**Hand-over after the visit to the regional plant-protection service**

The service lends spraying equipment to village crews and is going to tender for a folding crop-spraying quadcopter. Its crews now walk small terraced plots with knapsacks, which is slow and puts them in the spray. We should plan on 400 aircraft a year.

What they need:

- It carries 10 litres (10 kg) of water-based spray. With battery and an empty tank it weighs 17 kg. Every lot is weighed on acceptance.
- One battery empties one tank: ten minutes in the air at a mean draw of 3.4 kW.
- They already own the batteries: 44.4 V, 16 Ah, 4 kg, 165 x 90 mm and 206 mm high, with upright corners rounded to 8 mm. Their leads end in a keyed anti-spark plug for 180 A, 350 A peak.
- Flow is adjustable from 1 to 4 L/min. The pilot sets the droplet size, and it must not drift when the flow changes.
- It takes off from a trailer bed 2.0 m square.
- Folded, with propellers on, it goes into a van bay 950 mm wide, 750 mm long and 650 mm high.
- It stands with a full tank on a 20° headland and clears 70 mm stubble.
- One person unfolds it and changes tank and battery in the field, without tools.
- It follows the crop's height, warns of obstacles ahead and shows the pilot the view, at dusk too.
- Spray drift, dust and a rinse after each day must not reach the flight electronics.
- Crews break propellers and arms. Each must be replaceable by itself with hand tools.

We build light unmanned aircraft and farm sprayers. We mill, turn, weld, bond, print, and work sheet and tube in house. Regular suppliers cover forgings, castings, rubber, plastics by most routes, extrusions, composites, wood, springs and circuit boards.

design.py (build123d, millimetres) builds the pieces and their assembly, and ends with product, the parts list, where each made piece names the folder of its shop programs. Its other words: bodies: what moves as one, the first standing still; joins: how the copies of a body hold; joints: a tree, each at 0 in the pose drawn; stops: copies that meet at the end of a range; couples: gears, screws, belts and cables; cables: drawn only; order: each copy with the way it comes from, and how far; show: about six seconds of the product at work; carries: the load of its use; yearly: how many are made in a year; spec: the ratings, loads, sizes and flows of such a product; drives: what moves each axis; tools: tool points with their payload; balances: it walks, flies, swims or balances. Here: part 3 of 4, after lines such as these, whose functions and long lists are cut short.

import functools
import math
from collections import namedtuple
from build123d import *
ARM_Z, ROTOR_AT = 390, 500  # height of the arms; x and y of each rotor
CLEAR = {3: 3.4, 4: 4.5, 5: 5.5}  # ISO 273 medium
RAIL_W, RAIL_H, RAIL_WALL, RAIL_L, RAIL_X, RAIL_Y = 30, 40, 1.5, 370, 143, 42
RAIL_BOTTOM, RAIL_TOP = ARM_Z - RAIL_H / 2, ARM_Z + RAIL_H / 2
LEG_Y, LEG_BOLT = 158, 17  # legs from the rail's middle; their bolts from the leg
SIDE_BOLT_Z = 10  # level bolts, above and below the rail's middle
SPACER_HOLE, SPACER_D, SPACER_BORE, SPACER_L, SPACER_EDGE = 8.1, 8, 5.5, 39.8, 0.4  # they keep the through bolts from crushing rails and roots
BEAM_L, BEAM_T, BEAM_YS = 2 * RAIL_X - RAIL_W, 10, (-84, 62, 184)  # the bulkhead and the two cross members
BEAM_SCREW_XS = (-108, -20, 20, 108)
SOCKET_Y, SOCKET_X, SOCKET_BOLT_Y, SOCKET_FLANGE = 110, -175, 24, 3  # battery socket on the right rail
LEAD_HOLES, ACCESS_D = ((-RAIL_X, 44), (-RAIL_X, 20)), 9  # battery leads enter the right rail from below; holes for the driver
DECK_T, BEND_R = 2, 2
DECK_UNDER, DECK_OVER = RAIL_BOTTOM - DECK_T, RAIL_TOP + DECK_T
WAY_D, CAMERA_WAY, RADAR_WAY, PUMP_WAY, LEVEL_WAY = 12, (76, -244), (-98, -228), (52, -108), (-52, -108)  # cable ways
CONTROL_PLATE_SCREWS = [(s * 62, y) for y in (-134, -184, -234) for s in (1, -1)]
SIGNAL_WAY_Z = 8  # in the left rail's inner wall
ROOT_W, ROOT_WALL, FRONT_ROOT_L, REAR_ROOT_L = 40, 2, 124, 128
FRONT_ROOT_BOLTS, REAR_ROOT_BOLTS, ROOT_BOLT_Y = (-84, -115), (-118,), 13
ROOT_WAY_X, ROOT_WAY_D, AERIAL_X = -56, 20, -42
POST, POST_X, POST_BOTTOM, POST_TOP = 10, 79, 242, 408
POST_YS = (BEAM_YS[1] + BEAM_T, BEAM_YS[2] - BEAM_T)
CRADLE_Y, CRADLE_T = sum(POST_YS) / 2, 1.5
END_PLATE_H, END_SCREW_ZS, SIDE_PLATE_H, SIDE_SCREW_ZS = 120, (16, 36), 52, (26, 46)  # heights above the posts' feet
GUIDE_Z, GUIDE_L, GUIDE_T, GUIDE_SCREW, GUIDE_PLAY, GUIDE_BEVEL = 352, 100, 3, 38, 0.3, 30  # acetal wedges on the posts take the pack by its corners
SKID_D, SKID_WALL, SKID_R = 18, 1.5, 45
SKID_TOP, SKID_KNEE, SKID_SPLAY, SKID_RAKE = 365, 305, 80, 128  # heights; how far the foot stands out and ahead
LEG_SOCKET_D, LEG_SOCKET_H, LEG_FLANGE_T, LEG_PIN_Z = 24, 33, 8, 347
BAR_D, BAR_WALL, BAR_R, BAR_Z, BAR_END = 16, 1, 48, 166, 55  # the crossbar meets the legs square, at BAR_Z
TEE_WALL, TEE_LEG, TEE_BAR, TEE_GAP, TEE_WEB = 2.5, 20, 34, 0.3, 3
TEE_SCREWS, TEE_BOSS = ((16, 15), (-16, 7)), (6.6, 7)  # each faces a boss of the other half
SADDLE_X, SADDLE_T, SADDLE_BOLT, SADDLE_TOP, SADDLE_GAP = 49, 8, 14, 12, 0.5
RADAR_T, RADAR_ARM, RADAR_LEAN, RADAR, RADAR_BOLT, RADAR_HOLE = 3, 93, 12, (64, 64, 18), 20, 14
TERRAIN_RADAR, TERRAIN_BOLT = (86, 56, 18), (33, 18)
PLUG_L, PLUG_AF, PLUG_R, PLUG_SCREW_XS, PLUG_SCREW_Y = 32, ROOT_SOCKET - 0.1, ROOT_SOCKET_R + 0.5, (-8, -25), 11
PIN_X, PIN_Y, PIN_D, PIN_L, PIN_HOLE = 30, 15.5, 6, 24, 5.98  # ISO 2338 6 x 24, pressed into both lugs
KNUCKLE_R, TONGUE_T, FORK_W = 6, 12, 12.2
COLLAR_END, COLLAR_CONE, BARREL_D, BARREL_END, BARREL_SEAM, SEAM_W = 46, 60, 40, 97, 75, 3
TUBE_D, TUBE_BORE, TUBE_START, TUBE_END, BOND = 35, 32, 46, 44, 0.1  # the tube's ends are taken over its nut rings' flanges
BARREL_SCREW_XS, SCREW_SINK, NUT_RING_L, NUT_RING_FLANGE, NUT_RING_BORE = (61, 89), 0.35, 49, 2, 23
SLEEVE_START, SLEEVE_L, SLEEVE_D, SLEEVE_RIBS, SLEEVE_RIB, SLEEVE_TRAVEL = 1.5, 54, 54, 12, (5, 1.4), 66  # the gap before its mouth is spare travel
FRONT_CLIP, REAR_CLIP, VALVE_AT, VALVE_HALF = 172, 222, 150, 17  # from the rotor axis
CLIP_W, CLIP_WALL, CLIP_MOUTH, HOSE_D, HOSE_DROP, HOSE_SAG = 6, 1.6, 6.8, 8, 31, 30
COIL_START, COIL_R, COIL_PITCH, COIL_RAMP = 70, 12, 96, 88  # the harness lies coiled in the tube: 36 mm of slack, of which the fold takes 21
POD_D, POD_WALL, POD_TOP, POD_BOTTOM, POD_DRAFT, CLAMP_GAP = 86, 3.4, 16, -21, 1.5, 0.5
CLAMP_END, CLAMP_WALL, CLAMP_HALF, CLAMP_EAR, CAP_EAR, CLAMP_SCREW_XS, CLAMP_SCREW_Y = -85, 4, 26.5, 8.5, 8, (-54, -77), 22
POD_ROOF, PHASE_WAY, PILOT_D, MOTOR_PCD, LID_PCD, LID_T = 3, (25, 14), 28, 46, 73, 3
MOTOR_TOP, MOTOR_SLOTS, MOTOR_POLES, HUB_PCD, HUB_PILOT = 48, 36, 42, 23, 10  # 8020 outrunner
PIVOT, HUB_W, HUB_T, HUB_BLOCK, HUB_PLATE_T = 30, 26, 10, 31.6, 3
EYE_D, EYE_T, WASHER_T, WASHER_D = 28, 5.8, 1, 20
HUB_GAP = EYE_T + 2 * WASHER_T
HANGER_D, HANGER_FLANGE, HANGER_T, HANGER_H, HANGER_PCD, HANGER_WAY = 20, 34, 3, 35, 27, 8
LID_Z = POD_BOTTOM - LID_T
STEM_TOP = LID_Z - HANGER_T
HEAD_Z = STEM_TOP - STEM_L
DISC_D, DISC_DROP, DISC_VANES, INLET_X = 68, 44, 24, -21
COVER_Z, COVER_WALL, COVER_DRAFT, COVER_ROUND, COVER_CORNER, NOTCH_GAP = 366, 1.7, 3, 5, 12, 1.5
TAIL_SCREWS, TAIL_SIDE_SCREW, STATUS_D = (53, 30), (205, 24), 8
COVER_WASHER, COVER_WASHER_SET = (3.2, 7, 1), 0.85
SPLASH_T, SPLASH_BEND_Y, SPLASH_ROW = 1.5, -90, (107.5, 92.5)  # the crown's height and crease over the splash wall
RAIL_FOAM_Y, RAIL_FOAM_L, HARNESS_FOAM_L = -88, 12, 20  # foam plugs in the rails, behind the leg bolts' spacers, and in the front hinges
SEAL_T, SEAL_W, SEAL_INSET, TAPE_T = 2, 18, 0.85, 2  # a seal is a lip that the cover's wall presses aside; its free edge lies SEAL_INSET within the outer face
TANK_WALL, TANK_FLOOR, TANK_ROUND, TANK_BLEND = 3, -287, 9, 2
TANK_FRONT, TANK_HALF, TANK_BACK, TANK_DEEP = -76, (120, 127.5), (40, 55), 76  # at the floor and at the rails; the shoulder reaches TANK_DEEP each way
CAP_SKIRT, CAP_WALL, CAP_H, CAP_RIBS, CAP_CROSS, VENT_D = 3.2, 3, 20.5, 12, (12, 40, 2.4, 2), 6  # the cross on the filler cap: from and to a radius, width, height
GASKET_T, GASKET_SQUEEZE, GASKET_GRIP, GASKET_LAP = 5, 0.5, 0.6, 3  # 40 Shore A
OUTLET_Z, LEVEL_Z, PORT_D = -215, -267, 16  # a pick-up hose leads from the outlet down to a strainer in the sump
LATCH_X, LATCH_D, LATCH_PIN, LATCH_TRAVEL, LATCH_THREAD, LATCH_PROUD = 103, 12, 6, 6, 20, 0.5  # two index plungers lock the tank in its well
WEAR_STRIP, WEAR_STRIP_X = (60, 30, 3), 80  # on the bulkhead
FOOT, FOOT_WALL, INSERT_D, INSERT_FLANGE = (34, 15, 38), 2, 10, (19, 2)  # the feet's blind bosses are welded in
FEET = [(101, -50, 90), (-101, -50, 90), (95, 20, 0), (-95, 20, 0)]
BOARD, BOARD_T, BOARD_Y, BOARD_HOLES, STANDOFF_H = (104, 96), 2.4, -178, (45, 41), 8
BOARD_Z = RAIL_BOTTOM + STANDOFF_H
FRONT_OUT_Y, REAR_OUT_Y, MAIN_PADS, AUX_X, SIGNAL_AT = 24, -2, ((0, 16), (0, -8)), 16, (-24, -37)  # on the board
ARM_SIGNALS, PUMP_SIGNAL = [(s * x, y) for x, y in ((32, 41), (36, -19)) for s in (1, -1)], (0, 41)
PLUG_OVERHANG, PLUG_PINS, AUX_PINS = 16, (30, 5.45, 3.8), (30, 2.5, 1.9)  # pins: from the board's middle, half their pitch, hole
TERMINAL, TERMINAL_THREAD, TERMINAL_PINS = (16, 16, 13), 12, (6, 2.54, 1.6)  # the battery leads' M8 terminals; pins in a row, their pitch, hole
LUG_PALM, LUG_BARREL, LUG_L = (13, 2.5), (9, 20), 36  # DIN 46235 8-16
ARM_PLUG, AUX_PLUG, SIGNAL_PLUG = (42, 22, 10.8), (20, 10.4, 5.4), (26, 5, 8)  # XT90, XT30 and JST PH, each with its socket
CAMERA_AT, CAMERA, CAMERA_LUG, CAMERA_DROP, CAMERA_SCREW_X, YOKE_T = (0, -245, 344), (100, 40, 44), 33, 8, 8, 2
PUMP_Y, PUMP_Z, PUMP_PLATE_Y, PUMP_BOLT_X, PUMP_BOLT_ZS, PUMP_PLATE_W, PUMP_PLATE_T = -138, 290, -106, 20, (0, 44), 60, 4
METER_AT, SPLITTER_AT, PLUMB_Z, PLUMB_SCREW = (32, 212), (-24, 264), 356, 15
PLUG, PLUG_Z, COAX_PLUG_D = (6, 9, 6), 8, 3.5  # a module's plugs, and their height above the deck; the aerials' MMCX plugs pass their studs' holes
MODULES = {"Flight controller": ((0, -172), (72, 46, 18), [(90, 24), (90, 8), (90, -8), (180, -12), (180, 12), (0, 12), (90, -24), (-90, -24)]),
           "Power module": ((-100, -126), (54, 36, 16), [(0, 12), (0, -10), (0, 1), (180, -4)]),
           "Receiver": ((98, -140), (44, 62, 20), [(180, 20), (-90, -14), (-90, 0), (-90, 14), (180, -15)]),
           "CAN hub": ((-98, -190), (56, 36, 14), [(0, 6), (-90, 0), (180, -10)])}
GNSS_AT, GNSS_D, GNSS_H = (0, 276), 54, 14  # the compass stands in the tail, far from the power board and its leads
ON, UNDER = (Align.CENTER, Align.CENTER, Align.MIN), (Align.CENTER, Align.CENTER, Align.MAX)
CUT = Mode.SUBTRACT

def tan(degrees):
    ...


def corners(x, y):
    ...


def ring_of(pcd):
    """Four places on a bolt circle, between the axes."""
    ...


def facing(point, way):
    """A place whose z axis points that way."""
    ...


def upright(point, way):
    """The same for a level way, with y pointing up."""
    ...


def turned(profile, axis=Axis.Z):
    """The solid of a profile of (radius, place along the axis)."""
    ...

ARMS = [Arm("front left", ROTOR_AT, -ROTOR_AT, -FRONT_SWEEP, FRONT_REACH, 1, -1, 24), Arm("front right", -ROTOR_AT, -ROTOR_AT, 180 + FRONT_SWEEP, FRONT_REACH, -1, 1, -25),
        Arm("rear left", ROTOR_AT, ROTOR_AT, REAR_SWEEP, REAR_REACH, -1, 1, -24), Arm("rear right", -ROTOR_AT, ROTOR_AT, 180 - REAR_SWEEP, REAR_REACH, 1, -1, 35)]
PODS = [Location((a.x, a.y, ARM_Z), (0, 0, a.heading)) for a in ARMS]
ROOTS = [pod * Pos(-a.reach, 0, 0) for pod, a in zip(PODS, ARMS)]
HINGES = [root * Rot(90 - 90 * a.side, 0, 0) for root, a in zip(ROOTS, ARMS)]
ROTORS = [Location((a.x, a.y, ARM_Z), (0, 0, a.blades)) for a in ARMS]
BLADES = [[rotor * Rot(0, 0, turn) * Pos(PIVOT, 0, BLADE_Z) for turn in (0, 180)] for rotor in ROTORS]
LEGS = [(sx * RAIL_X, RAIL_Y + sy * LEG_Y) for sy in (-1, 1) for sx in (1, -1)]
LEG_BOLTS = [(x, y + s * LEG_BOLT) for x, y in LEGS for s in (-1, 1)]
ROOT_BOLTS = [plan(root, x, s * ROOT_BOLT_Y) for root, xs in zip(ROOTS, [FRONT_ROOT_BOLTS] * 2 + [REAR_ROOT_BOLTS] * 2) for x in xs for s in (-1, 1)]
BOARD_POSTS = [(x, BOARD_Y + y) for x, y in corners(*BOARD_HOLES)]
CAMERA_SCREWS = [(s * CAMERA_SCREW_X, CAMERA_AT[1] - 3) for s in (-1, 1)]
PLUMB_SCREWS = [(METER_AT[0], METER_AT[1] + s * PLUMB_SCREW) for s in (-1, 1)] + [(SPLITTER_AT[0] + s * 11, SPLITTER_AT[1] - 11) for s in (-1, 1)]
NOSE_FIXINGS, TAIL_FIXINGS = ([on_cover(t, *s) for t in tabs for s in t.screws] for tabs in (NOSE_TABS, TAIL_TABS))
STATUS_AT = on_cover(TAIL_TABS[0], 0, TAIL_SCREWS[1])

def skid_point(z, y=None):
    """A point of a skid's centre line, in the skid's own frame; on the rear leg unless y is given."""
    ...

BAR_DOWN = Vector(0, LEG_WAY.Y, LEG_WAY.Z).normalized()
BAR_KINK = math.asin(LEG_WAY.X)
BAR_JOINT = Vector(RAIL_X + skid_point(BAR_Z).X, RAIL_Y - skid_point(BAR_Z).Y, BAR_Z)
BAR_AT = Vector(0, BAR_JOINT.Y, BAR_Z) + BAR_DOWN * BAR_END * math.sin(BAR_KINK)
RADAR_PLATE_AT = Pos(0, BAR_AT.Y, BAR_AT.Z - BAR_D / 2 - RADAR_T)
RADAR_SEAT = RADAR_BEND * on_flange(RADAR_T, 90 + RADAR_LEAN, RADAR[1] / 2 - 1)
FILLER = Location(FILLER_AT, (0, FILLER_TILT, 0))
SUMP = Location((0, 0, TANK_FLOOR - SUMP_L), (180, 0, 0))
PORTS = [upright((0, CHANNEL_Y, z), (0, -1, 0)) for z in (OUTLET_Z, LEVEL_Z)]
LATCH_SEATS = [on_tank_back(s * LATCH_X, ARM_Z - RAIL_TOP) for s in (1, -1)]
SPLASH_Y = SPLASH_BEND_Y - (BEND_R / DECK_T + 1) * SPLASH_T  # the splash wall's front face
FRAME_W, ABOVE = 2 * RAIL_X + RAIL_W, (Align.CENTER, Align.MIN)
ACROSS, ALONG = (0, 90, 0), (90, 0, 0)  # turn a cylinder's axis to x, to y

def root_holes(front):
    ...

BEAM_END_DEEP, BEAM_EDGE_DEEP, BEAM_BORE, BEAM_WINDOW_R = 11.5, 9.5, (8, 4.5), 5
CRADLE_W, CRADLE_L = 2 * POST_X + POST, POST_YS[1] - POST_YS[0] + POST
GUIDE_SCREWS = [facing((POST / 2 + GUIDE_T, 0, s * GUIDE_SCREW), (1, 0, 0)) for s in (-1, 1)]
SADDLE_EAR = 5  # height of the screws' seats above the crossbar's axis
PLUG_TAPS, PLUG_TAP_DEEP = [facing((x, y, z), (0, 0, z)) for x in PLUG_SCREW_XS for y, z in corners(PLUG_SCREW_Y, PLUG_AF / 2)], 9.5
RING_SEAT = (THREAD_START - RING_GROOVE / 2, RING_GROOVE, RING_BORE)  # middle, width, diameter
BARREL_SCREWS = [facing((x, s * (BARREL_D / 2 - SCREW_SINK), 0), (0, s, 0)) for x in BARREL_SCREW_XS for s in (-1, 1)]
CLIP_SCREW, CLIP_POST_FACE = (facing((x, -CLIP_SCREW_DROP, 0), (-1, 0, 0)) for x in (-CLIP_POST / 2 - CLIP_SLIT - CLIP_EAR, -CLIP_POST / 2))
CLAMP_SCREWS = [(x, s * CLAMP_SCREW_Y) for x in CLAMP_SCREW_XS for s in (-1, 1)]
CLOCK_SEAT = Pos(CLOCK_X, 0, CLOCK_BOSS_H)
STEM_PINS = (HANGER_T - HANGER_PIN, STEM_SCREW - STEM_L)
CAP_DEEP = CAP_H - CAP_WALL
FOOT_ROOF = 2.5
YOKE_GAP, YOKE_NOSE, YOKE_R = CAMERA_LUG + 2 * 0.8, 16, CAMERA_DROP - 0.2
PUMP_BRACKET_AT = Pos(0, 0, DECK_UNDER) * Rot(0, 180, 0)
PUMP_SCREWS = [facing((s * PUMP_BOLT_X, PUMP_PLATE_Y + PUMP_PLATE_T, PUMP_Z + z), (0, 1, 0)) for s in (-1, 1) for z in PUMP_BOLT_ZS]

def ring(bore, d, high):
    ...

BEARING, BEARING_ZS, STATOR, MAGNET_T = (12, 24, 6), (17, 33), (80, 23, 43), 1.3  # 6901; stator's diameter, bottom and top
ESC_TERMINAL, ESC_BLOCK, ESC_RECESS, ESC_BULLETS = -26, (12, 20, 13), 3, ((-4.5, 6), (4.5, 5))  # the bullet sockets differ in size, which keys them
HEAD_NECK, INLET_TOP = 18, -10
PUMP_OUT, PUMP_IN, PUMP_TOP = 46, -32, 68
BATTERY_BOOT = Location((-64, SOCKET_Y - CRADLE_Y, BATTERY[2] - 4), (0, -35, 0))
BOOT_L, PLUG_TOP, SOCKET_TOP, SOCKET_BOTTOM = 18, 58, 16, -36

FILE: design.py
def module_plug(name, index):
    """The outer end of a module's plug, about the module's middle; x points out."""
    _, size, plugs = MODULES[name]
    way, along = plugs[index]
    return Rot(0, 0, way) * Pos(size[way % 180 != 0] / 2 + PLUG[0], along, PLUG_Z)


def module(name):
    """A cased board on foam tape, with its keyed plugs in place."""
    _, (long, wide, high), plugs = MODULES[name]
    with BuildPart() as p:
        with BuildSketch():
            RectangleRounded(long, wide, 3)
        extrude(amount=high)
        chamfer(p.edges().group_by(Axis.Z)[-1], 1.5)
        for k in range(len(plugs)):
            with Locations(module_plug(name, k)):
                if name == "Receiver" and k in (2, 3):
                    Cylinder(COAX_PLUG_D / 2, PLUG[0], rotation=ACROSS, align=UNDER)
                else:
                    Box(*PLUG, align=(Align.MAX, Align.CENTER, Align.CENTER))
        with Locations((0, 0, high)):
            if name == "Receiver":  # its fan
                add(ring(12, 30, 2).moved(Pos(0, 0, -2)), mode=CUT)
            else:
                Box(long - 20, wide - 16, 1, mode=CUT)
    return p.part


def make_satellite_unit():
    with BuildPart() as p:
        Cylinder(GNSS_D / 2, GNSS_H, align=ON)
        fillet(p.edges().sort_by(Axis.Z)[-1], 3)
        with Locations((GNSS_D / 2, 0, PLUG_Z)):
            Box(2 * PLUG[0], *PLUG[1:])
    return p.part


STATUS_BACK, AERIAL_STUD = 9, 4


def make_status_lamp():
    """Origin on the inner face of the tail tab; the lens stands in its hole."""
    with BuildPart() as p:
        Box(14, 26, STATUS_BACK, align=UNDER)
        Cylinder(STATUS_D / 2 - 0.3, DECK_T - 0.2, align=ON)
    return p.part


def make_aerial():
    return turned([(0, AERIAL_STUD), (3, AERIAL_STUD), (3, 0), (5.5, 0), (5.5, -16), (4.5, -20), (3.8, -96), (2.5, -99), (0, -99)])


def make_camera():
    """Origin on the tilt axis; a lens between two lamps."""
    wide, deep, high = CAMERA
    middle = -CAMERA_DROP - high / 2
    with BuildPart() as p:
        with BuildSketch(Plane.XZ):
            with Locations((0, middle)):
                RectangleRounded(wide, high, 14)
        extrude(amount=deep / 2, both=True)
        fillet(p.edges().group_by(Axis.Y)[0], 3)
        Cylinder(7, CAMERA_LUG, rotation=ACROSS)
        Box(CAMERA_LUG, 14, CAMERA_DROP, align=UNDER)
        Cylinder(4.1 / 2, CAMERA_LUG, rotation=ACROSS, mode=CUT)
        for x, z, d in ((0, 6, 18), (-32, -7, 20), (32, -7, 20)):
            with Locations(facing((x, -deep / 2, middle + z), (0, -1, 0))):
                Cylinder(d / 2, 1.5, align=ON)
                Cone(d / 2 - 5, d / 2 - 2, 3, mode=CUT)
    return p.part


def radar(size, screws, plugs):
    """Its back lies on z = 0."""
    with BuildPart() as p:
        with BuildSketch():
            RectangleRounded(*size[:2], 4)
        extrude(amount=size[2])
        chamfer(p.edges().group_by(Axis.Z)[-1], 1.5)
        with Locations(*screws):
            Cylinder(3 / 2, 10, align=ON, mode=CUT)
        with Locations(*plugs):
            Box(9, 9, 9)
    return p.part


def make_obstacle_radar():
    return radar(RADAR, corners(RADAR_BOLT, RADAR_BOLT), [(0, 0, 0)])


def make_terrain_radar():
    return radar(TERRAIN_RADAR, corners(*TERRAIN_BOLT), [(s * TERRAIN_RADAR[0] / 2, 0, TERRAIN_RADAR[2] / 2) for s in (-1, 1)])


# ---------------------------------------------------------------- bought: plumbing
METER_HALF, METER_GLAND, SPLITTER_HALF, PLUMB_EAR = 24, 6, 20, 4
PORT_FACE, PORT_THREAD, COUPLING, SENSOR_HEAD, SENSOR_PLUG = 6, (13.16, 1.337), (28, 12), (18, 7), (5.6, 17)  # G1/4 to ISO 228
ORIFICE = (1.6, 3)  # in each branch: 0.14 bar at 0.5 L/min and 3.4 at 2.5, which shares the flow between the atomizers
STRAINER, STRAINER_FOOT, STRAINER_BARB = (20, 42), (14, 6), (8, 10)  # diameter and height


def make_flow_meter():
    top = DECK_UNDER - PLUMB_Z
    with BuildPart() as p:
        Cylinder(11, 2 * top)
        Cylinder(8, 2 * METER_HALF, rotation=ACROSS)
        with BuildSketch(Plane.XY.offset(top)):
            SlotCenterToCenter(2 * PLUMB_SCREW, 9, rotation=90)
            with Locations((0, PLUMB_SCREW), (0, -PLUMB_SCREW)):
                Circle(CLEAR[3] / 2, mode=CUT)
        extrude(amount=-PLUMB_EAR)
        Cylinder(WAY_D / 2 - 1, top + METER_GLAND, align=ON)
        Cylinder(3, 2 * METER_HALF, rotation=ACROSS, mode=CUT)
    return p.part


def make_hose_tee():
    top = DECK_UNDER - PLUMB_Z
    with BuildPart() as p:
        Cylinder(7.5, 2 * SPLITTER_HALF, rotation=ACROSS)
        Cylinder(7, SPLITTER_HALF, rotation=ALONG, align=ON)
        Box(10, 10, top, align=ON)
        with BuildSketch(Plane.XY.offset(top)):
            with Locations((0, -6)):
                RectangleRounded(30, 20, 3)
            with Locations(*[(x - SPLITTER_AT[0], y - SPLITTER_AT[1]) for x, y in PLUMB_SCREWS[2:]]):
                Circle(CLEAR[3] / 2, mode=CUT)
        extrude(amount=-PLUMB_EAR)
        Cylinder(3, 2 * SPLITTER_HALF, rotation=ACROSS, mode=CUT)
        Cylinder(3, SPLITTER_HALF, rotation=ALONG, align=ON, mode=CUT)
    return p.part


def make_check_valve():
    waist, (d, long) = CLIP_W / 2 + 0.2, ORIFICE
    half = [(d / 2, long / 2), (2, long / 2), (2, VALVE_HALF), (6, VALVE_HALF), (6, VALVE_HALF - 3), (7, VALVE_HALF - 3), (7, waist + 1), (6, waist), (HOSE_D / 2, waist)]
    return turned(half + [(r, -x) for r, x in reversed(half)], Axis.X)


def make_tank_port():
    """Spin-welded into the tank's wall."""
    r, port = PORT_D / 2, PORT_THREAD[0] / 2
    return turned([(port, PORT_FACE), (11, PORT_FACE), (13, 2), (13, 0), (r, 0), (r, -TANK_WALL), (port, -TANK_WALL)])


def make_shut_off_coupling():
    """Straight, with a swivel barb inside the tank for the pick-up hose."""
    (out, barb), r = COUPLING, PORT_THREAD[0] / 2
    return turned([(3.2, out), (7, out), (7, out - 6), (9, out - 6), (9, 0), (r, 0), (r, -7), (4.2, -7), (4.2, -barb), (3.2, -barb)])


def make_strainer():
    """Stands in the sump, and comes out by it for cleaning; the mesh over its windows is left out"""
    (d, high), (foot, lift), (barb, long) = STRAINER, STRAINER_FOOT, STRAINER_BARB
    with BuildPart() as p:
        add(turned([(0, 0), (foot / 2, 0), (foot / 2, lift), (d / 2, lift), (d / 2, high), (barb / 2, high), (barb / 2, high + long), (barb / 2 - 1, high + long), (barb / 2 - 1, high - 2),
                    (d / 2 - 2, high - 2), (d / 2 - 2, lift + 2), (0, lift + 2)]))
        with Locations((0, 0, lift + 2)):
            with PolarLocations(0, 2, angular_range=180):
                Box(2 * d, d / 2, high / 2, align=ON, mode=CUT)
    return p.part


def make_level_sensor():
    (d, high), r = SENSOR_HEAD, PORT_THREAD[0] / 2
    with BuildPart() as p:
        add(turned([(0, high), (d / 2 - 0.5, high), (d / 2, high - 0.5), (d / 2, 0), (r, 0), (r, -7), (5, -7), (5, -13), (0, -18)]))
        with Locations((0, 0, high / 2)):  # its lead is unplugged to lift the tank out
            Cylinder(SENSOR_PLUG[0] / 2, SENSOR_PLUG[1], rotation=ACROSS, align=UNDER)
    return p.part


def make_vent():
    r, inner = VENT_D / 2 + 0.25, -CAP_WALL
    return turned([(0, 3), (5, 3), (7, 1.5), (7, 0), (r, 0), (r, inner), (r + 0.8, inner), (r - 0.5, inner - 2), (1.5, inner - 2), (1.5, 1), (0, 1)])


# ---------------------------------------------------------------- where each copy stands
FLIP, TO_X, UP, DOWN, OUT, IN = Rot(180, 0, 0), Rot(0, 90, 0), (0, 0, 1), (0, 0, -1), (1, 0, 0), (-1, 0, 0)


def level(points, z, way=UP):
    return [facing((x, y, z), way) for x, y in points]


def on_each(places, *within):
    return [place * at for place in places for at in within]


TANK = Pos(0, 0, RAIL_TOP)
GASKET_SEAT = Pos(0, 0, GASKET_T - GASKET_SQUEEZE)
FILLER_SEAT, SUMP_SEAT = TANK * FILLER * GASKET_SEAT, TANK * SUMP * GASKET_SEAT
BEAMS = [Location((0, y, ARM_Z), (0, 0, 180 * (y > CRADLE_Y))) for y in BEAM_YS]
RAIL_SCREWS = [facing((s * FRAME_W / 2, BEAM_YS[1], ARM_Z + k * SIDE_BOLT_Z), (s, 0, 0)) for s in (-1, 1) for k in (-1, 1)]
LATCH_NUTS = [upright((s * LATCH_X, BEAM_YS[1] + BEAM_T / 2, ARM_Z), (0, 1, 0)) for s in (1, -1)]
LATCHES = on_each(LATCH_NUTS, Pos(0, 0, LATCH_THREAD - BEAM_T - LATCH_PROUD))
CRADLE_ENDS = [upright((0, CRADLE_Y + s * CRADLE_L / 2, POST_BOTTOM), (0, s, 0)) for s in (-1, 1)]
CRADLE_SIDES = [upright((s * CRADLE_W / 2, CRADLE_Y, POST_BOTTOM), (s, 0, 0)) for s in (-1, 1)]
POSTS = [(s * POST_X, y) for y in POST_YS for s in (-1, 1)]
BAR_NORMAL = BAR_DOWN.cross(Vector(1, 0, 0))
TEES = [Location(Plane((s * BAR_JOINT.X, BAR_JOINT.Y, BAR_Z), x_dir=Vector(-s * math.cos(BAR_KINK), 0, 0) + BAR_DOWN * math.sin(BAR_KINK), z_dir=BAR_NORMAL)) for s in (1, -1)]
LEG_PINS = [facing((x, y, LEG_PIN_Z), (math.copysign(1, x), 0, 0)) for x, y in LEGS]
RADAR_AT, SOCKET, BOARD_AT = RADAR_PLATE_AT * RADAR_SEAT, Pos(SOCKET_X, SOCKET_Y, ARM_Z), Pos(0, BOARD_Y, BOARD_Z)
BOARD_TOP, HUB_TOP, TAB_BACK = BOARD_AT * Pos(0, 0, BOARD_T), MOTOR_TOP + HUB_T + HUB_GAP, Pos(0, 0, -COVER_WALL - DECK_T)
SOCKET_SCREWS = [(SOCKET_Y + y, ARM_Z + z) for y, z in corners(SOCKET_BOLT_Y, SIDE_BOLT_Z)]
PLUG_SCREWS = [[hinge * at * Pos(0, 0, (ROOT_W - PLUG_AF) / 2) for at in PLUG_TAPS] for hinge in HINGES]
PUMP_HANGERS = [(x, BEAM_YS[0]) for x in BEAM_SCREW_XS[1:3]]
DECK_SCREWS = [(x, y) for y in BEAM_YS[::2] for x in BEAM_SCREW_XS]
PIVOTS = [(PIVOT, 0), (-PIVOT, 0)]
PLATE_OVER, ON_PLATE = DECK_OVER + DECK_T, ("Flight controller",)
TERMINALS = on_each([BOARD_TOP], *[Pos(*at) for at in MAIN_PADS])

AT = {
    "Left rail": [Pos(RAIL_X, RAIL_Y, ARM_Z)], "Right rail": [Pos(-RAIL_X, RAIL_Y, ARM_Z)], "Bulkhead": BEAMS[:1], "Cross member": BEAMS[1:], "Front root": ROOTS[:2], "Rear root": HINGES[2:],
    "Front lower deck": [Pos(0, 0, DECK_UNDER)], "Rear lower deck": [Pos(0, 0, DECK_UNDER)], "Front upper deck": [Pos(0, 0, RAIL_TOP)], "Rear upper deck": [Pos(0, 0, RAIL_TOP)],
    "Spacer": level(LEG_BOLTS + ROOT_BOLTS, RAIL_BOTTOM + SPACER_L), "Controller plate": [Pos(0, 0, DECK_OVER)], "Plate clinch nut": level(CONTROL_PLATE_SCREWS, RAIL_TOP, DOWN),
    "Nose cover": [Pos(0, 0, COVER_Z)], "Tail cover": [Pos(0, 0, COVER_Z)], "Cover washer": NOSE_FIXINGS + TAIL_FIXINGS,
    "Splash wall": [Pos(0, 0, DECK_OVER)], "Splash seal": [upright((0, SPLASH_Y, COVER_Z), (0, -1, 0))], "Front seal": [Pos(0, 0, RAIL_BOTTOM)],
    "Side seal": [Pos(0, 0, RAIL_BOTTOM), Location((0, 0, RAIL_BOTTOM + SEAL_T), (0, 180, 0))], "Root tape": ROOTS[:2], "Rail spacer": RAIL_SCREWS,
    "Left rail foam": [Pos(RAIL_X, RAIL_FOAM_Y, ARM_Z)], "Right rail foam": [Pos(-RAIL_X, RAIL_FOAM_Y, ARM_Z)], "Harness foam": on_each(HINGES[:2], Pos(2 - PLUG_L, 0, 0) * TO_X),
    "Battery guide": [Location((x, y, GUIDE_Z), (180 * (y > CRADLE_Y), 180 * (x < 0), 0)) for x, y in POSTS], "Battery strap": [Pos(0, CRADLE_Y, POST_BOTTOM)],
    "Latch body": LATCHES, "Latch pin": LATCHES, "Latch nut": LATCH_NUTS, "Latch socket": on_each([TANK], *LATCH_SEATS),
    "Wear strip": [upright((s * WEAR_STRIP_X, BEAM_YS[0] + BEAM_T / 2, ARM_Z), (0, 1, 0)) for s in (1, -1)], "Strainer": [SUMP_SEAT * FLIP],
    "Cradle post": [Pos(x, y, POST_BOTTOM) for x, y in POSTS], "Cradle end": CRADLE_ENDS, "Cradle side": CRADLE_SIDES, "Cradle floor": [Pos(0, CRADLE_Y, POST_BOTTOM - CRADLE_T)],
    "Leg socket": [Pos(x, y, DECK_UNDER) for x, y in LEGS], "Skid": [Location((s * RAIL_X, RAIL_Y, 0), (0, 0, 90 - 90 * s)) for s in (1, -1)],
    "Crossbar": [Location(Plane(BAR_AT, x_dir=(1, 0, 0), z_dir=BAR_NORMAL))], "Tee clamp": on_each(TEES, Pos(), FLIP),
    "Radar saddle": [upright((s * SADDLE_X - SADDLE_T / 2, BAR_AT.Y, BAR_AT.Z), (1, 0, 0)) for s in (-1, 1)], "Radar bracket": [RADAR_PLATE_AT],
    "Obstacle radar": [RADAR_AT], "Terrain radar": [RADAR_PLATE_AT * FLIP],
    "Hinge root": HINGES, "Hinge barrel": HINGES, "Hinge pin": on_each(HINGES, Pos(PIN_X, PIN_Y, -PIN_L / 2)), "Hinge bush": on_each(HINGES, Pos(PIN_X, PIN_Y, -TONGUE_T / 2)),
    "Sleeve ring": on_each(HINGES, Pos(RING_SEAT[0], 0, 0) * TO_X), "Lock sleeve": on_each(HINGES, Pos(SLEEVE_START, 0, 0) * TO_X),
    "Nut ring": on_each(HINGES, Pos(TUBE_START, 0, 0)) + on_each(PODS, Location((-TUBE_END, 0, 0), (90, 0, 180))),
    "Front arm tube": HINGES[:2], "Rear arm tube": HINGES[2:],
    "Hose clip": [pod * upright((-x, 0, 0), (1, 0, 0)) for pod, xs in zip(PODS, [[FRONT_CLIP]] * 2 + [[REAR_CLIP, VALVE_AT]] * 2) for x in xs],
    "Check valve": on_each(PODS[2:], Pos(-VALVE_AT, 0, -HOSE_DROP)),
    "Motor pod": PODS, "Clamp cap": on_each(PODS, FLIP), "Front pod lid": on_each(PODS[:2], Pos(0, 0, LID_Z)), "Rear pod lid": on_each(PODS[2:], Pos(0, 0, LID_Z)), "Speed controller": PODS,
    "Motor base": PODS, "Motor stator": PODS, "Motor bearing": on_each(PODS, *[Pos(0, 0, z) for z in BEARING_ZS]), "Motor bell": ROTORS, "Motor magnets": ROTORS,
    "Hub": on_each(ROTORS, Pos(0, 0, MOTOR_TOP)), "Hub plate": on_each(ROTORS, Pos(0, 0, HUB_TOP)), "Blade CW": BLADES[0] + BLADES[3], "Blade CCW": BLADES[1] + BLADES[2],
    "Blade bush": sum(BLADES, []), "Blade bolt": on_each(ROTORS, *level(PIVOTS, HUB_TOP + HUB_PLATE_T)), "Pod grommet": on_each(PODS, facing((0.6 - TUBE_END, 0, 0), IN)),

    "Lower blade washer": on_each(ROTORS, *level(PIVOTS, MOTOR_TOP + HUB_T)), "Upper blade washer": on_each(ROTORS, *level(PIVOTS, HUB_TOP - WASHER_T)),
    "Lid clinch nut": on_each(PODS[2:], *level(ring_of(HANGER_PCD), POD_BOTTOM)), "Stem hanger": on_each(PODS[2:], Pos(0, 0, LID_Z)), "Stem": on_each(PODS[2:], Pos(0, 0, STEM_TOP)),
    "Atomizer head": on_each(PODS[2:], Pos(0, 0, HEAD_Z)), "Atomizer disc": on_each(PODS[2:], Pos(0, 0, HEAD_Z)),
    "Tank": [TANK], "Filler neck": [TANK * FILLER], "Sump neck": [TANK * SUMP], "Filler gasket": [FILLER_SEAT], "Filler cap": [FILLER_SEAT * Pos(0, 0, -CAP_DEEP)], "Vent": [FILLER_SEAT * Pos(0, 0, CAP_WALL)],
    "Sump gasket": [SUMP_SEAT], "Sump cap": [SUMP_SEAT * Pos(0, 0, -CAP_DEEP)], "Tank port": on_each([TANK], *PORTS), "Shut-off coupling": [TANK * PORTS[0] * Pos(0, 0, PORT_FACE)],
    "Level sensor": [TANK * PORTS[1] * Pos(0, 0, PORT_FACE)], "Tank insert": [TANK * Pos(x, y, TANK_FLOOR) for x, y, _ in FEET], "Tank foot": [TANK * Location((x, y, TANK_FLOOR - INSERT_FLANGE[1] - FOOT[2]), (0, 0, turn)) for x, y, turn in FEET],
    "Pump bracket": [PUMP_BRACKET_AT], "Pump body": [Pos(0, PUMP_Y, PUMP_Z)], "Pump rotor": [Pos(0, PUMP_Y, PUMP_Z)], "Flow meter": [Pos(*METER_AT, PLUMB_Z)], "Hose tee": [Pos(*SPLITTER_AT, PLUMB_Z)],
    "Battery": [Pos(0, CRADLE_Y, POST_BOTTOM)], "Battery socket": [SOCKET], "Battery plug": [SOCKET],
    "Rail grommet": level(LEAD_HOLES, RAIL_BOTTOM, DOWN) + [facing((RAIL_X - RAIL_W / 2, y, ARM_Z + SIGNAL_WAY_Z), (-1, 0, 0)) for _, y in LEGS[::2]],
    "Floor grommet": level([CAMERA_WAY, RADAR_WAY, PUMP_WAY], RAIL_BOTTOM), "Level grommet": level([LEVEL_WAY], RAIL_BOTTOM), "Deck grommet": level([CAMERA_WAY, RADAR_WAY], DECK_OVER), "Root grommet": on_each(HINGES[2:], root_holes(False)[-1][0]),
    "Power board": [BOARD_AT], "Standoff": level(BOARD_POSTS, RAIL_BOTTOM), "Power terminal": TERMINALS, "Battery lug": on_each(TERMINALS, Pos(0, 0, TERMINAL[2])),
    "Arm plug": [BOARD_TOP * Location((s * (BOARD[0] / 2 + PLUG_OVERHANG), y, 0), (0, 0, 90 - 90 * s)) for y in (FRONT_OUT_Y, REAR_OUT_Y) for s in (1, -1)],
    "Supply plug": [BOARD_TOP * Location((s * AUX_X, BOARD[1] / 2, 0), (0, 0, 90)) for s in (1, -1)], "Signal plug": [BOARD_TOP * Pos(SIGNAL_AT[0] + SIGNAL_PLUG[0] / 2, SIGNAL_AT[1], 0)],
    **{name: [Pos(*at, PLATE_OVER if name in ON_PLATE else DECK_OVER)] for name, (at, _, _) in MODULES.items()}, "Satellite unit": [Pos(*GNSS_AT, DECK_OVER)], "Status lamp": [STATUS_AT * TAB_BACK],
    "Aerial": on_each(ROOTS[:2], Pos(AERIAL_X, 0, -ROOT_W / 2)), "Camera": [Pos(*CAMERA_AT)], "Camera yoke": [Pos(0, CAMERA_AT[1], DECK_UNDER) * Rot(0, 180, 0)],
    "Camera washer": [Pos(*CAMERA_AT) * facing((s * CAMERA_LUG / 2, 0, 0), (s, 0, 0)) for s in (-1, 1)],
    "Front clinch nut": on_each(NOSE_FIXINGS, TAB_BACK * FLIP) + level(CAMERA_SCREWS, RAIL_BOTTOM), "Rear clinch nut": on_each(TAIL_FIXINGS, TAB_BACK * FLIP) + level(PLUMB_SCREWS, RAIL_BOTTOM),
}
FASTENERS = {
    "Rail screw": ("ISO7380 M4x40", RAIL_SCREWS),
    "Deck screw": ("ISO4762 M4x10", level(DECK_SCREWS[:4], DECK_OVER + SPLASH_T) + level(DECK_SCREWS[4:], DECK_OVER) + level([at for at in DECK_SCREWS if at not in PUMP_HANGERS], DECK_UNDER, DOWN)),
    "Bracket screw": ("ISO4762 M4x12", level(PUMP_HANGERS, DECK_UNDER - PUMP_PLATE_T, DOWN)),
    "Plate screw": ("ISO7380 M3x6", level(CONTROL_PLATE_SCREWS, PLATE_OVER)),
    "Leg bolt": ("ISO4762 M5x50", level(LEG_BOLTS, DECK_OVER)),
    "Root bolt": ("ISO4762 M5x50", level(ROOT_BOLTS, DECK_OVER)),
    "Root nut": ("DIN985 M5", level(ROOT_BOLTS, DECK_UNDER, DOWN)),
    "Plug screw": ("ISO4762 M4x10", PLUG_SCREWS[0] + PLUG_SCREWS[1] + PLUG_SCREWS[2][:4] + PLUG_SCREWS[3][:4]),
    "Long plug screw": ("ISO4762 M4x12", on_each(PLUG_SCREWS[2][4:] + PLUG_SCREWS[3][4:], Pos(0, 0, DECK_T))),
    "Post screw": ("ISO4762 M4x12", on_each(BEAMS[1:], *[facing((x, BEAM_BORE[1] - BEAM_T / 2, z), (0, -1, 0)) for x, z in corners(POST_X, SIDE_BOLT_Z)])),
    "Cradle screw": ("ISO7380 M3x8", on_each(CRADLE_ENDS, *[Pos(s * POST_X, z, CRADLE_T) for s in (-1, 1) for z in END_SCREW_ZS])
                     + on_each(CRADLE_SIDES, *[Pos(s * (CRADLE_L - POST) / 2, z, CRADLE_T) for s in (-1, 1) for z in SIDE_SCREW_ZS]) + level(POSTS, POST_BOTTOM - CRADLE_T, DOWN)),
    "Guide screw": ("ISO7380 M3x10", on_each(AT["Battery guide"], *GUIDE_SCREWS)),
    "Skid bolt": ("ISO4762 M4x30", on_each(LEG_PINS, Pos(0, 0, LEG_SOCKET_D / 2))),
    "Skid nut": ("ISO10511 M4", on_each(LEG_PINS, FLIP * Pos(0, 0, LEG_SOCKET_D / 2))),
    "Tee screw": ("TAPPING 2.9x9.5", on_each(AT["Tee clamp"], *level(TEE_SCREWS, TEE_GAP + TEE_WEB))),
    "Saddle screw": ("ISO4762 M3x16", on_each([Pos(BAR_AT)], *level(corners(SADDLE_X, SADDLE_BOLT), SADDLE_EAR))),
    "Radar screw": ("ISO7380 M3x8", on_each([RADAR_AT], *level(corners(RADAR_BOLT, RADAR_BOLT), -RADAR_T, DOWN)) + on_each([RADAR_PLATE_AT], *level(corners(*TERRAIN_BOLT), RADAR_T))),
    "Barrel screw": ("ISO10642 M3x8", on_each(HINGES, *BARREL_SCREWS)),
    "Clock screw": ("ISO7380 M3x12", on_each(PODS, CLOCK_SEAT, FLIP * CLOCK_SEAT)),
    "Clamp screw": ("ISO4762 M3x16", on_each(PODS, *level(CLAMP_SCREWS, CLAMP_GAP + CLAMP_EAR))),
    "Motor screw": ("ISO4762 M4x8", on_each(PODS, *level(ring_of(MOTOR_PCD), POD_TOP - POD_ROOF, DOWN))),
    "Lid screw": ("ISO7380 M3x8", on_each(PODS, *level(ring_of(LID_PCD), LID_Z, DOWN))),
    "Hub screw": ("ISO4762 M3x25", on_each(ROTORS, *level(ring_of(HUB_PCD), HUB_TOP + HUB_PLATE_T))),
    "Clip screw": ("TAPPING 2.9x13", on_each(AT["Hose clip"], CLIP_SCREW)),
    "Hanger screw": ("ISO4762 M3x8", on_each(PODS[2:], *level(ring_of(HANGER_PCD), LID_Z - HANGER_T, DOWN))),
    "Stem screw": ("ISO7380 M3x6", on_each(PODS[2:], *[Pos(HANGER_D / 2, 0, STEM_TOP + z) * TO_X for z in STEM_PINS])),
    "Foot screw": ("ISO4762 M4x10", on_each(AT["Tank insert"], FLIP * Pos(0, 0, INSERT_FLANGE[1] + FOOT_ROOF))),
    "Pump screw": ("ISO4762 M4x10", PUMP_SCREWS),
    "Plumbing screw": ("ISO7380 M3x8", level(PLUMB_SCREWS, DECK_UNDER - PLUMB_EAR, DOWN)),
    "Socket screw": ("ISO4762 M3x10", [facing((-RAIL_X - RAIL_W / 2 - SOCKET_FLANGE, y, z), (-1, 0, 0)) for y, z in SOCKET_SCREWS]),
    "Socket nut": ("ISO10511 M3", [facing((RAIL_WALL - RAIL_W / 2 - RAIL_X, y, z), (1, 0, 0)) for y, z in SOCKET_SCREWS]),
    "Lug screw": ("ISO7380 M8x12", on_each(AT["Battery lug"], Pos(0, 0, LUG_PALM[1]))),
    "Board screw": ("ISO7380 M3x6", level(BOARD_POSTS, DECK_UNDER, DOWN) + level(BOARD_POSTS, BOARD_Z + BOARD_T)),
    "Yoke screw": ("ISO7380 M3x6", level(CAMERA_SCREWS, DECK_UNDER - YOKE_T, DOWN)),
    "Camera bolt": ("ISO4762 M4x45", [Pos(*CAMERA_AT) * TO_X * Pos(0, 0, YOKE_GAP / 2 + YOKE_T)]),
    "Camera nut": ("ISO10511 M4", [Pos(*CAMERA_AT) * TO_X * FLIP * Pos(0, 0, YOKE_GAP / 2 + YOKE_T)]),
    "Cover screw": ("ISO4762 M3x8", on_each(AT["Cover washer"], Pos(0, 0, COVER_WASHER_SET))),
}
AT |= {name: places for name, (_, places) in FASTENERS.items()}


# ---------------------------------------------------------------- cables and hoses
def xyz(vector):
    return [round(v, 3) + 0.0 for v in vector]


def spot(place, x=0.0, y=0.0, z=0.0):
    return (place * Pos(x, y, z)).position


def cable(d, finish, *runs, radius=None):
    """Runs of (body, corners of the line); every corner is rounded."""
    radius = radius or 3.3 * d
    line = [(body, Vector(point)) for body, *points in runs for point in points]
    ways = [(b - a).normalized() for (_, a), (_, b) in zip(line, line[1:])]
    through = [(*line[0], ways[0])]
    for (body, point), before, after in zip(line[1:], ways, ways[1:]):
        reach = max(radius * tan(before.get_angle(after) / 2), 2)
        through += [(body, point - before * reach, before), (body, point + after * reach, after)]
    through.append((*line[-1], ways[-1]))
    return {"d": d, "finish": finish, "through": [[body, xyz(point), xyz(way)] for body, point, way in through]}


def plug(name, index, out=0.0):
    return spot(AT[name][0] * module_plug(name, index), out)


def over(point, z):
    return Vector(*tuple(point)[:2], z)


BLACK, RED, HOSE = "black rubber", "red rubber", "clear"
HARNESS_T, LEAD_D = 6.5, 8.5  # an arm harness is flat, 12 wide: two 10 AWG cores with the signal pairs between, sleeved; a battery lead is 6 AWG
LANE, SIGNAL_Z = 8.75, RAIL_TOP - 4  # cables pass the leg bolts' spacers on either side, and the level bolts between or above them
PHASE_D, PHASE_PITCH, PHASE_LOOP = 3.2, 3.3, 24  # a motor's three leads, and how far their slack stands aside in the pod
PICK_UP_R, PICK_UP_LOOP = 31, 64  # the pick-up hose's loop lets the strainer be drawn out through the sump
ARM_BODIES = [f"{a.name} arm" for a in ARMS]


def coil(i):
    """The harness's slack in an arm tube: a helix that grows from the axis and returns to it."""
    long = ARMS[i].reach - TUBE_END - 2 - COIL_START

    def point(s):
        r, turn = COIL_R * math.sin(math.pi / 2 * min(1, s / COIL_RAMP, (long - s) / COIL_RAMP)) ** 2, 2 * math.pi * s / COIL_PITCH
        return spot(ROOTS[i], COIL_START + s, r * math.cos(turn), r * math.sin(turn))
    steps = round(8 * long / COIL_PITCH)
    return [[ARM_BODIES[i], xyz(point(s)), xyz((point(s + 0.01) - point(s - 0.01)).normalized())] for s in (long * k / steps for k in range(steps + 1))]


def arm_harness(i):
    start, root, side = spot(AT["Arm plug"][i], z=ARM_PLUG[2] / 2), ROOTS[i], math.copysign(1, ARMS[i].x)
    x, low, way = side * (RAIL_X - LANE), RAIL_BOTTOM + 8.5, root.x_axis.direction
    if i < 2:
        line = [over(root.position + way * ((start.Y - root.position.Y) / way.Y), start.Z), spot(root, FRONT_ROOT_BOLTS[0])]
    else:
        line = [(x, start.Y, low), (x, -LEG_Y / 2, low), (x, 0, ARM_Z), (x, CRADLE_Y, ARM_Z), (x, POST_YS[1], ARM_Z - 6), (x, RAIL_Y + LEG_Y, ARM_Z - 6), root.position + way * ((x - root.position.X) / way.X)]
    harness = cable(HARNESS_T, BLACK, ("frame", start, *line, spot(root, PIN_X - 2 * KNUCKLE_R)), (ARM_BODIES[i], spot(root, PIN_X + 2 * KNUCKLE_R), spot(PODS[i], ESC_TERMINAL)))
    harness["through"][-1:-1] = coil(i)
    return harness


def phase_lead(i, k):
    """One of three, k from -1 to 1; its slack lets the lid down until the speed controller's plugs are clear of the pod."""
    x, y, z = PHASE_WAY[0], k * PHASE_PITCH, k * PHASE_PITCH - 1
    line = [(ESC_TERMINAL + ESC_BLOCK[0], 0, z), (0, 0, z), (0, PHASE_LOOP, z), (x, PHASE_LOOP, z), (x, y, z), (x, y, STATOR[1])]
    return cable(PHASE_D, BLACK, (ARM_BODIES[i], *[spot(PODS[i], *point) for point in line]), radius=3.1 * PHASE_D)


def battery_lead(k):
    (x, y), lug, z = LEAD_HOLES[k], spot(AT["Battery lug"][1 - k], -LUG_L, 0, LUG_BARREL[0] / 2 - 0.5), RAIL_TOP - 7 - 9 * k
    start, low, lane = spot(SOCKET, 0, 14 * k - 7, SOCKET_BOTTOM), ARM_Z + SOCKET_BOTTOM - 28 - 12 * k, -RAIL_X - LANE
    return cable(LEAD_D, (RED, BLACK)[k], ("frame", start, over(start, low), (x, y, low), (x, y, z), (lane, -60, z), (lane, lug.Y, z), lug - Vector(20, 0, 0), lug), radius=3.1 * LEAD_D)


def aerial_lead(i):
    """The aerial's own pigtail."""
    start, stud = plug("Receiver", 3 - i), spot(AT["Aerial"][i], z=AERIAL_STUD)
    drop = over(plug("Receiver", 3 - i, 15), RAIL_TOP - 8 if i else stud.Z + 6.5)
    across = [(-drop.X, drop.Y, drop.Z)] if i else []
    return cable(1.8, BLACK, ("frame", start, over(drop, start.Z), drop, *across, over(spot(ROOTS[i], -FRONT_ROOT_L - 8), stud.Z + 6.5), over(stud, stud.Z + 6.5), stud))


def tail_lead(index, k, *end):
    """From a plug of the flight controller through the left rail; three lie side by side, k from -1 to 1."""
    start, lane, front, rear = plug("Flight controller", index), RAIL_X - LANE - 2.6 * k, RAIL_Y - LEG_Y + 3 * k, RAIL_Y + LEG_Y - 3 * k
    z = ARM_Z + SIGNAL_WAY_Z
    return cable(2.5, BLACK, ("frame", start, (start.X, front, start.Z), (start.X, front, z), (lane, front, z), (lane, 0, SIGNAL_Z), (lane, 2 * BEAM_YS[1], SIGNAL_Z), (lane, rear, z), (60, RAIL_Y + LEG_Y - 6 - 2.5 * k, z), *end))


def arm_hose(i):
    """It sags under the hinge, which gives the slack for folding."""
    pod, side, barb = PODS[i], math.copysign(1, ARMS[i].x), HEAD_Z + INLET_TOP
    start, corner = Vector(SPLITTER_AT[0] + side * SPLITTER_HALF, SPLITTER_AT[1], PLUMB_Z), Vector(side * (RAIL_X - RAIL_W), SPLITTER_AT[1], PLUMB_Z)
    under = lambda x: spot(pod, x, 0, -HOSE_DROP)
    sag = [spot(ROOTS[i], x, 0, -HOSE_DROP - HOSE_SAG) for x in (PIN_X, BARREL_SEAM)]
    return [cable(HOSE_D, HOSE, ("frame", start, corner), (ARM_BODIES[i], *sag, under(-REAR_CLIP - 15), under(-VALVE_AT - VALVE_HALF))),
            cable(HOSE_D, HOSE, (ARM_BODIES[i], under(VALVE_HALF - VALVE_AT), under(CLAMP_END + 15), spot(pod, INLET_X, 0, LID_Z - HANGER_H - 10), spot(pod, INLET_X, 0, barb)))]


def command_lead(header, place, size):
    """From a signal header on the board to the flank of the plug whose cable it joins."""
    start = spot(BOARD_TOP, *header, 3)
    flank = math.copysign(size[1] / 2, (place.inverse() * Pos(start)).position.Y)
    end = spot(place, -3, flank, size[2] / 2)
    return cable(1.6, BLACK, ("frame", start, start + Vector(0, 0, 14), over(end, start.Z + 14), end))


def beside_leg(z):
    at = skid_point(z)
    return Vector(SKID_D / 2 + 4 - RAIL_X - at.X, RAIL_Y - at.Y - 4, z)


def cables():
    boot, arch, fc = AT["Battery"][0] * BATTERY_BOOT, RAIL_TOP + 82, functools.partial(plug, "Flight controller")
    feeds = [spot(at, z=AUX_PLUG[2] / 2) for at in AT["Supply plug"]]
    radar_plugs = [spot(AT["Terrain radar"][0], s * (TERRAIN_RADAR[0] / 2 + 4.5), 0, TERRAIN_RADAR[2] / 2) for s in (-1, 1)]
    camera_side = Vector(CAMERA[0] / 2, CAMERA_AT[1], CAMERA_AT[2] - CAMERA_DROP - CAMERA[2] / 2)
    barb, strainer = spot(AT["Shut-off coupling"][0], z=-COUPLING[1]), spot(AT["Strainer"][0], z=STRAINER[1] + STRAINER_BARB[1])
    outlet, inlet, pump_out = spot(AT["Shut-off coupling"][0], z=COUPLING[0]), Vector(0, PUMP_Y, PUMP_Z + PUMP_IN), Vector(PUMP_OUT, PUMP_Y, PUMP_Z)
    pump_can = Vector(0, PUMP_Y, PUMP_Z + 50) + (Vector(*PUMP_WAY) - Vector(0, PUMP_Y)).normalized() * 25
    sensor, deck = spot(AT["Level sensor"][0], -SENSOR_PLUG[1], 0, SENSOR_HEAD[1] / 2), DECK_OVER + PLUG_Z
    gnss, power, lamp = spot(AT["Satellite unit"][0], GNSS_D / 2 + PLUG[0], 0, PLUG_Z), plug("Power module", 0), spot(AT["Status lamp"][0], z=-STATUS_BACK)
    loop = [over(strainer, barb.Z) + Vector(x, 0, z) * PICK_UP_LOOP for x, z in ((0, 1), (1, 1), (1, 0), (0, 0))]
    fixed = lambda d, finish, *points, **more: cable(d, finish, ("frame", *points), **more)
    return [
        fixed(14, BLACK, spot(boot, z=BOOT_L), spot(boot, z=(arch - boot.position.Z) / boot.z_axis.direction.Z), (SOCKET_X, SOCKET_Y, arch), spot(SOCKET, z=PLUG_TOP - 10)),
        battery_lead(0), battery_lead(1), *[arm_harness(i) for i in range(4)],
        *[command_lead(header, place, ARM_PLUG) for header, place in zip(ARM_SIGNALS, AT["Arm plug"])], command_lead(PUMP_SIGNAL, AT["Supply plug"][0], AUX_PLUG),
        *[phase_lead(i, k) for i in range(4) for k in (-1, 0, 1)],
        *[cable(4, BLACK, (body, spot(pod, z=POD_BOTTOM + ESC_RECESS), spot(pod, z=HEAD_Z))) for body, pod in zip(ARM_BODIES[2:], PODS[2:])],
        fixed(4, BLACK, feeds[0], (AUX_X, PUMP_WAY[1], feeds[0].Z), (*PUMP_WAY, feeds[0].Z), (*PUMP_WAY, pump_can.Z), pump_can, radius=12.4),
        fixed(4, BLACK, feeds[1], (-AUX_X, power.Y, feeds[1].Z), (-AUX_X, power.Y, deck), power),
        fixed(3, BLACK, plug("Power module", 1), plug("Power module", 1, 12.5), fc(3, 12.5), fc(3)),
        fixed(3, BLACK, plug("Power module", 2), plug("Power module", 2, 10), *[over(plug(*end, 28), deck + PLUG_Z) for end in (("Power module", 2), ("Receiver", 4))], plug("Receiver", 4, 10), plug("Receiver", 4)),
        fixed(3, BLACK, plug("Power module", 3), plug("Power module", 3, 12), plug("CAN hub", 2, 13), plug("CAN hub", 2)),
        fixed(3, BLACK, plug("CAN hub", 0), fc(4)), fixed(3, BLACK, plug("Receiver", 0), fc(5)),
        fixed(3.5, BLACK, fc(7), over(spot(BOARD_TOP, *SIGNAL_AT), fc(7).Z), spot(BOARD_TOP, *SIGNAL_AT, SIGNAL_PLUG[2])),
        aerial_lead(0), aerial_lead(1),
        cable(4, BLACK, ("frame", plug("Receiver", 1), plug("Receiver", 1, 22), (*CAMERA_WAY, deck), (*CAMERA_WAY, DECK_UNDER - 2)), ("camera", over(CAMERA_WAY, camera_side.Z), camera_side)),
        fixed(4, BLACK, plug("CAN hub", 1), (*RADAR_WAY, deck), (*RADAR_WAY, DECK_UNDER - 25), beside_leg(SKID_KNEE - 30), beside_leg(BAR_Z + 34), (-100, BAR_AT.Y - 14, BAR_AT.Z + 2), radar_plugs[0] - Vector(22, 0, 0), radar_plugs[0]),
        fixed(4, BLACK, radar_plugs[1], radar_plugs[1] + Vector(22, 0, 0), spot(RADAR_PLATE_AT, 70, -50, 8), spot(RADAR_AT, z=-26), spot(RADAR_AT, z=-4.5)),
        fixed(2.5, BLACK, fc(0), fc(0, 21), over(fc(0, 21), SIGNAL_Z - 6), (*LEVEL_WAY, ARM_Z - 2), (*LEVEL_WAY, PUMP_Z - 40), (-26, TANK_FRONT - 20, sensor.Z), sensor - Vector(9, 0, 0), sensor),
        tail_lead(6, -1, (45, METER_AT[1], SIGNAL_Z), (45, METER_AT[1] + 22, gnss.Z), (45, gnss.Y, gnss.Z), gnss),
        tail_lead(2, 0, (*METER_AT, ARM_Z + SIGNAL_WAY_Z), (*METER_AT, DECK_UNDER + METER_GLAND)), tail_lead(1, 1, (0, METER_AT[1] - 12, lamp.Z), lamp),
        fixed(10, HOSE, strainer, *loop, barb, radius=PICK_UP_R), fixed(12, HOSE, outlet, over(inlet, outlet.Z), inlet),
        fixed(10, HOSE, pump_out, pump_out + Vector(PUMP_OUT, 0, 0), (RAIL_X, TANK_FRONT + 8, RAIL_BOTTOM - 9), (RAIL_X, 122, RAIL_BOTTOM - 9), (114, 164, PLUMB_Z), (114, METER_AT[1], PLUMB_Z),
              (METER_AT[0] + METER_HALF, METER_AT[1], PLUMB_Z)),
        fixed(10, HOSE, (METER_AT[0] - METER_HALF, METER_AT[1], PLUMB_Z), (SPLITTER_AT[0], METER_AT[1], PLUMB_Z), (SPLITTER_AT[0], SPLITTER_AT[1] - SPLITTER_HALF, PLUMB_Z), radius=31.5),
        *arm_hose(2), *arm_hose(3)]


# ---------------------------------------------------------------- order of assembly
def copies(name):
    return [f"{name}-{k + 1}" for k in range(len(AT[name]))]


def place_of(copy):
    name, number = copy.rsplit("-", 1)
    return AT[name][int(number) - 1]


def put(names, way, travel, place=Pos()):
    """One step; the way that it comes from is given in the place's frame."""
    return {"put": [names] if isinstance(names, str) else names, "from": xyz(spot(place, *way) - place.position), "travel": travel}


def along_axes(names, travel=None):
    """Screws, nuts and plugs come along their own axes: a step for each direction."""
    steps = {}
    for copy in names:
        steps.setdefault(tuple(xyz(place_of(copy).z_axis.direction)), []).append(copy)
    size = FASTENERS.get(names[0].rsplit("-", 1)[0], ("",))[0]
    return [put(group, way, travel or (float(size.split("x")[1]) + 2 if "x" in size else 10)) for way, group in steps.items()]


def built(name, first, *steps):
    return {"group": name, "steps": [{"put": [first] if isinstance(first, str) else first}, *steps]}


def of_arm(i, *names):
    """The copies of these pieces that lie in an arm's quarter."""
    return [copy for name in names for copy in copies(name) if place_of(copy).position.X * ARMS[i].x > 0 and place_of(copy).position.Y * ARMS[i].y > 0]


MOTOR_FIXED, MOTOR_TURNING = ("Motor base", "Motor stator", "Motor bearing"), ("Motor bell", "Motor magnets")
BLADE, TUBE, LID = ("Blade CW", "Blade CCW"), ("Front arm tube", "Rear arm tube"), ("Front pod lid", "Rear pod lid")


def arm_steps(i):
    """An arm goes on over its harness with the pod open; the speed controller is plugged as the lid is shut."""
    hinge, name, mine = HINGES[i], ARMS[i].name, functools.partial(of_arm, i)
    rear = bool(mine("Stem"))
    nuts = [put(mine("Lid clinch nut"), UP, 5)] if rear else []
    atomizer = [put(mine("Stem hanger"), DOWN, 20), *along_axes(mine("Hanger screw")), put(mine("Stem"), DOWN, HANGER_H), put(mine("Atomizer head", "Atomizer disc"), DOWN, 25),
                *along_axes(mine("Stem screw")), put(mine("Check valve"), DOWN, 20)] if rear else []
    blades = [built(f"{name} blade {k + 1}", bush, put(blade, UP, EYE_T + 2)) for k, (blade, bush) in enumerate(zip(mine(*BLADE), mine("Blade bush")))]
    return [
        *blades,
        built(f"{name} propeller", mine("Hub"), put(mine("Lower blade washer"), UP, 12), *[put(f"@{blade['group']}", UP, 20) for blade in blades], put(mine("Upper blade washer"), UP, 12),
              put(mine("Hub plate"), UP, 12), *along_axes(mine("Blade bolt"), 25)),
        built(f"{name} lid", mine(*LID), *nuts, put(mine("Speed controller"), UP, 10)),
        built(f"{name} pod", mine("Motor pod"), *along_axes(mine("Pod grommet"), 10), put(mine(*MOTOR_FIXED, *MOTOR_TURNING), UP, 15), *along_axes(mine("Motor screw"), 45)),
        built(f"{name} barrel", mine("Hinge barrel"), put(mine("Hinge bush"), UP, 30)),
        built(f"{name} tube", mine(*TUBE), *[put(ring, way, NUT_RING_L + 5, hinge) for ring, way in zip(mine("Nut ring"), (IN, OUT))]),
        built(f"{name} arm", mine("Hinge root"), *[put(foam, IN, PLUG_L, hinge) for foam in mine("Harness foam")], put(mine("Sleeve ring"), OUT, PIN_X + 10, hinge), put(f"@{name} barrel", OUT, 20, hinge), put(mine("Hinge pin"), UP, 40, hinge),
              put(f"@{name} tube", OUT, BARREL_END - TUBE_START + 5, hinge), *along_axes(mine("Barrel screw")), put(mine("Lock sleeve"), OUT, ARMS[i].reach, hinge),
              put(mine("Hose clip"), OUT, REAR_CLIP, hinge), *along_axes(mine("Clip screw")), put(f"@{name} pod", OUT, 50, hinge), put(mine("Clamp cap"), DOWN, 30),
              *along_axes(mine("Clock screw")), *along_axes(mine("Clamp screw"))),
        put(f"@{name} arm", OUT, PLUG_L + 5, hinge), *along_axes(mine("Plug screw", "Long plug screw"), 14),
        put(f"@{name} lid", DOWN, 35), *along_axes(mine("Lid screw")), *atomizer, put(f"@{name} propeller", UP, 15), *along_axes(mine("Hub screw"))]
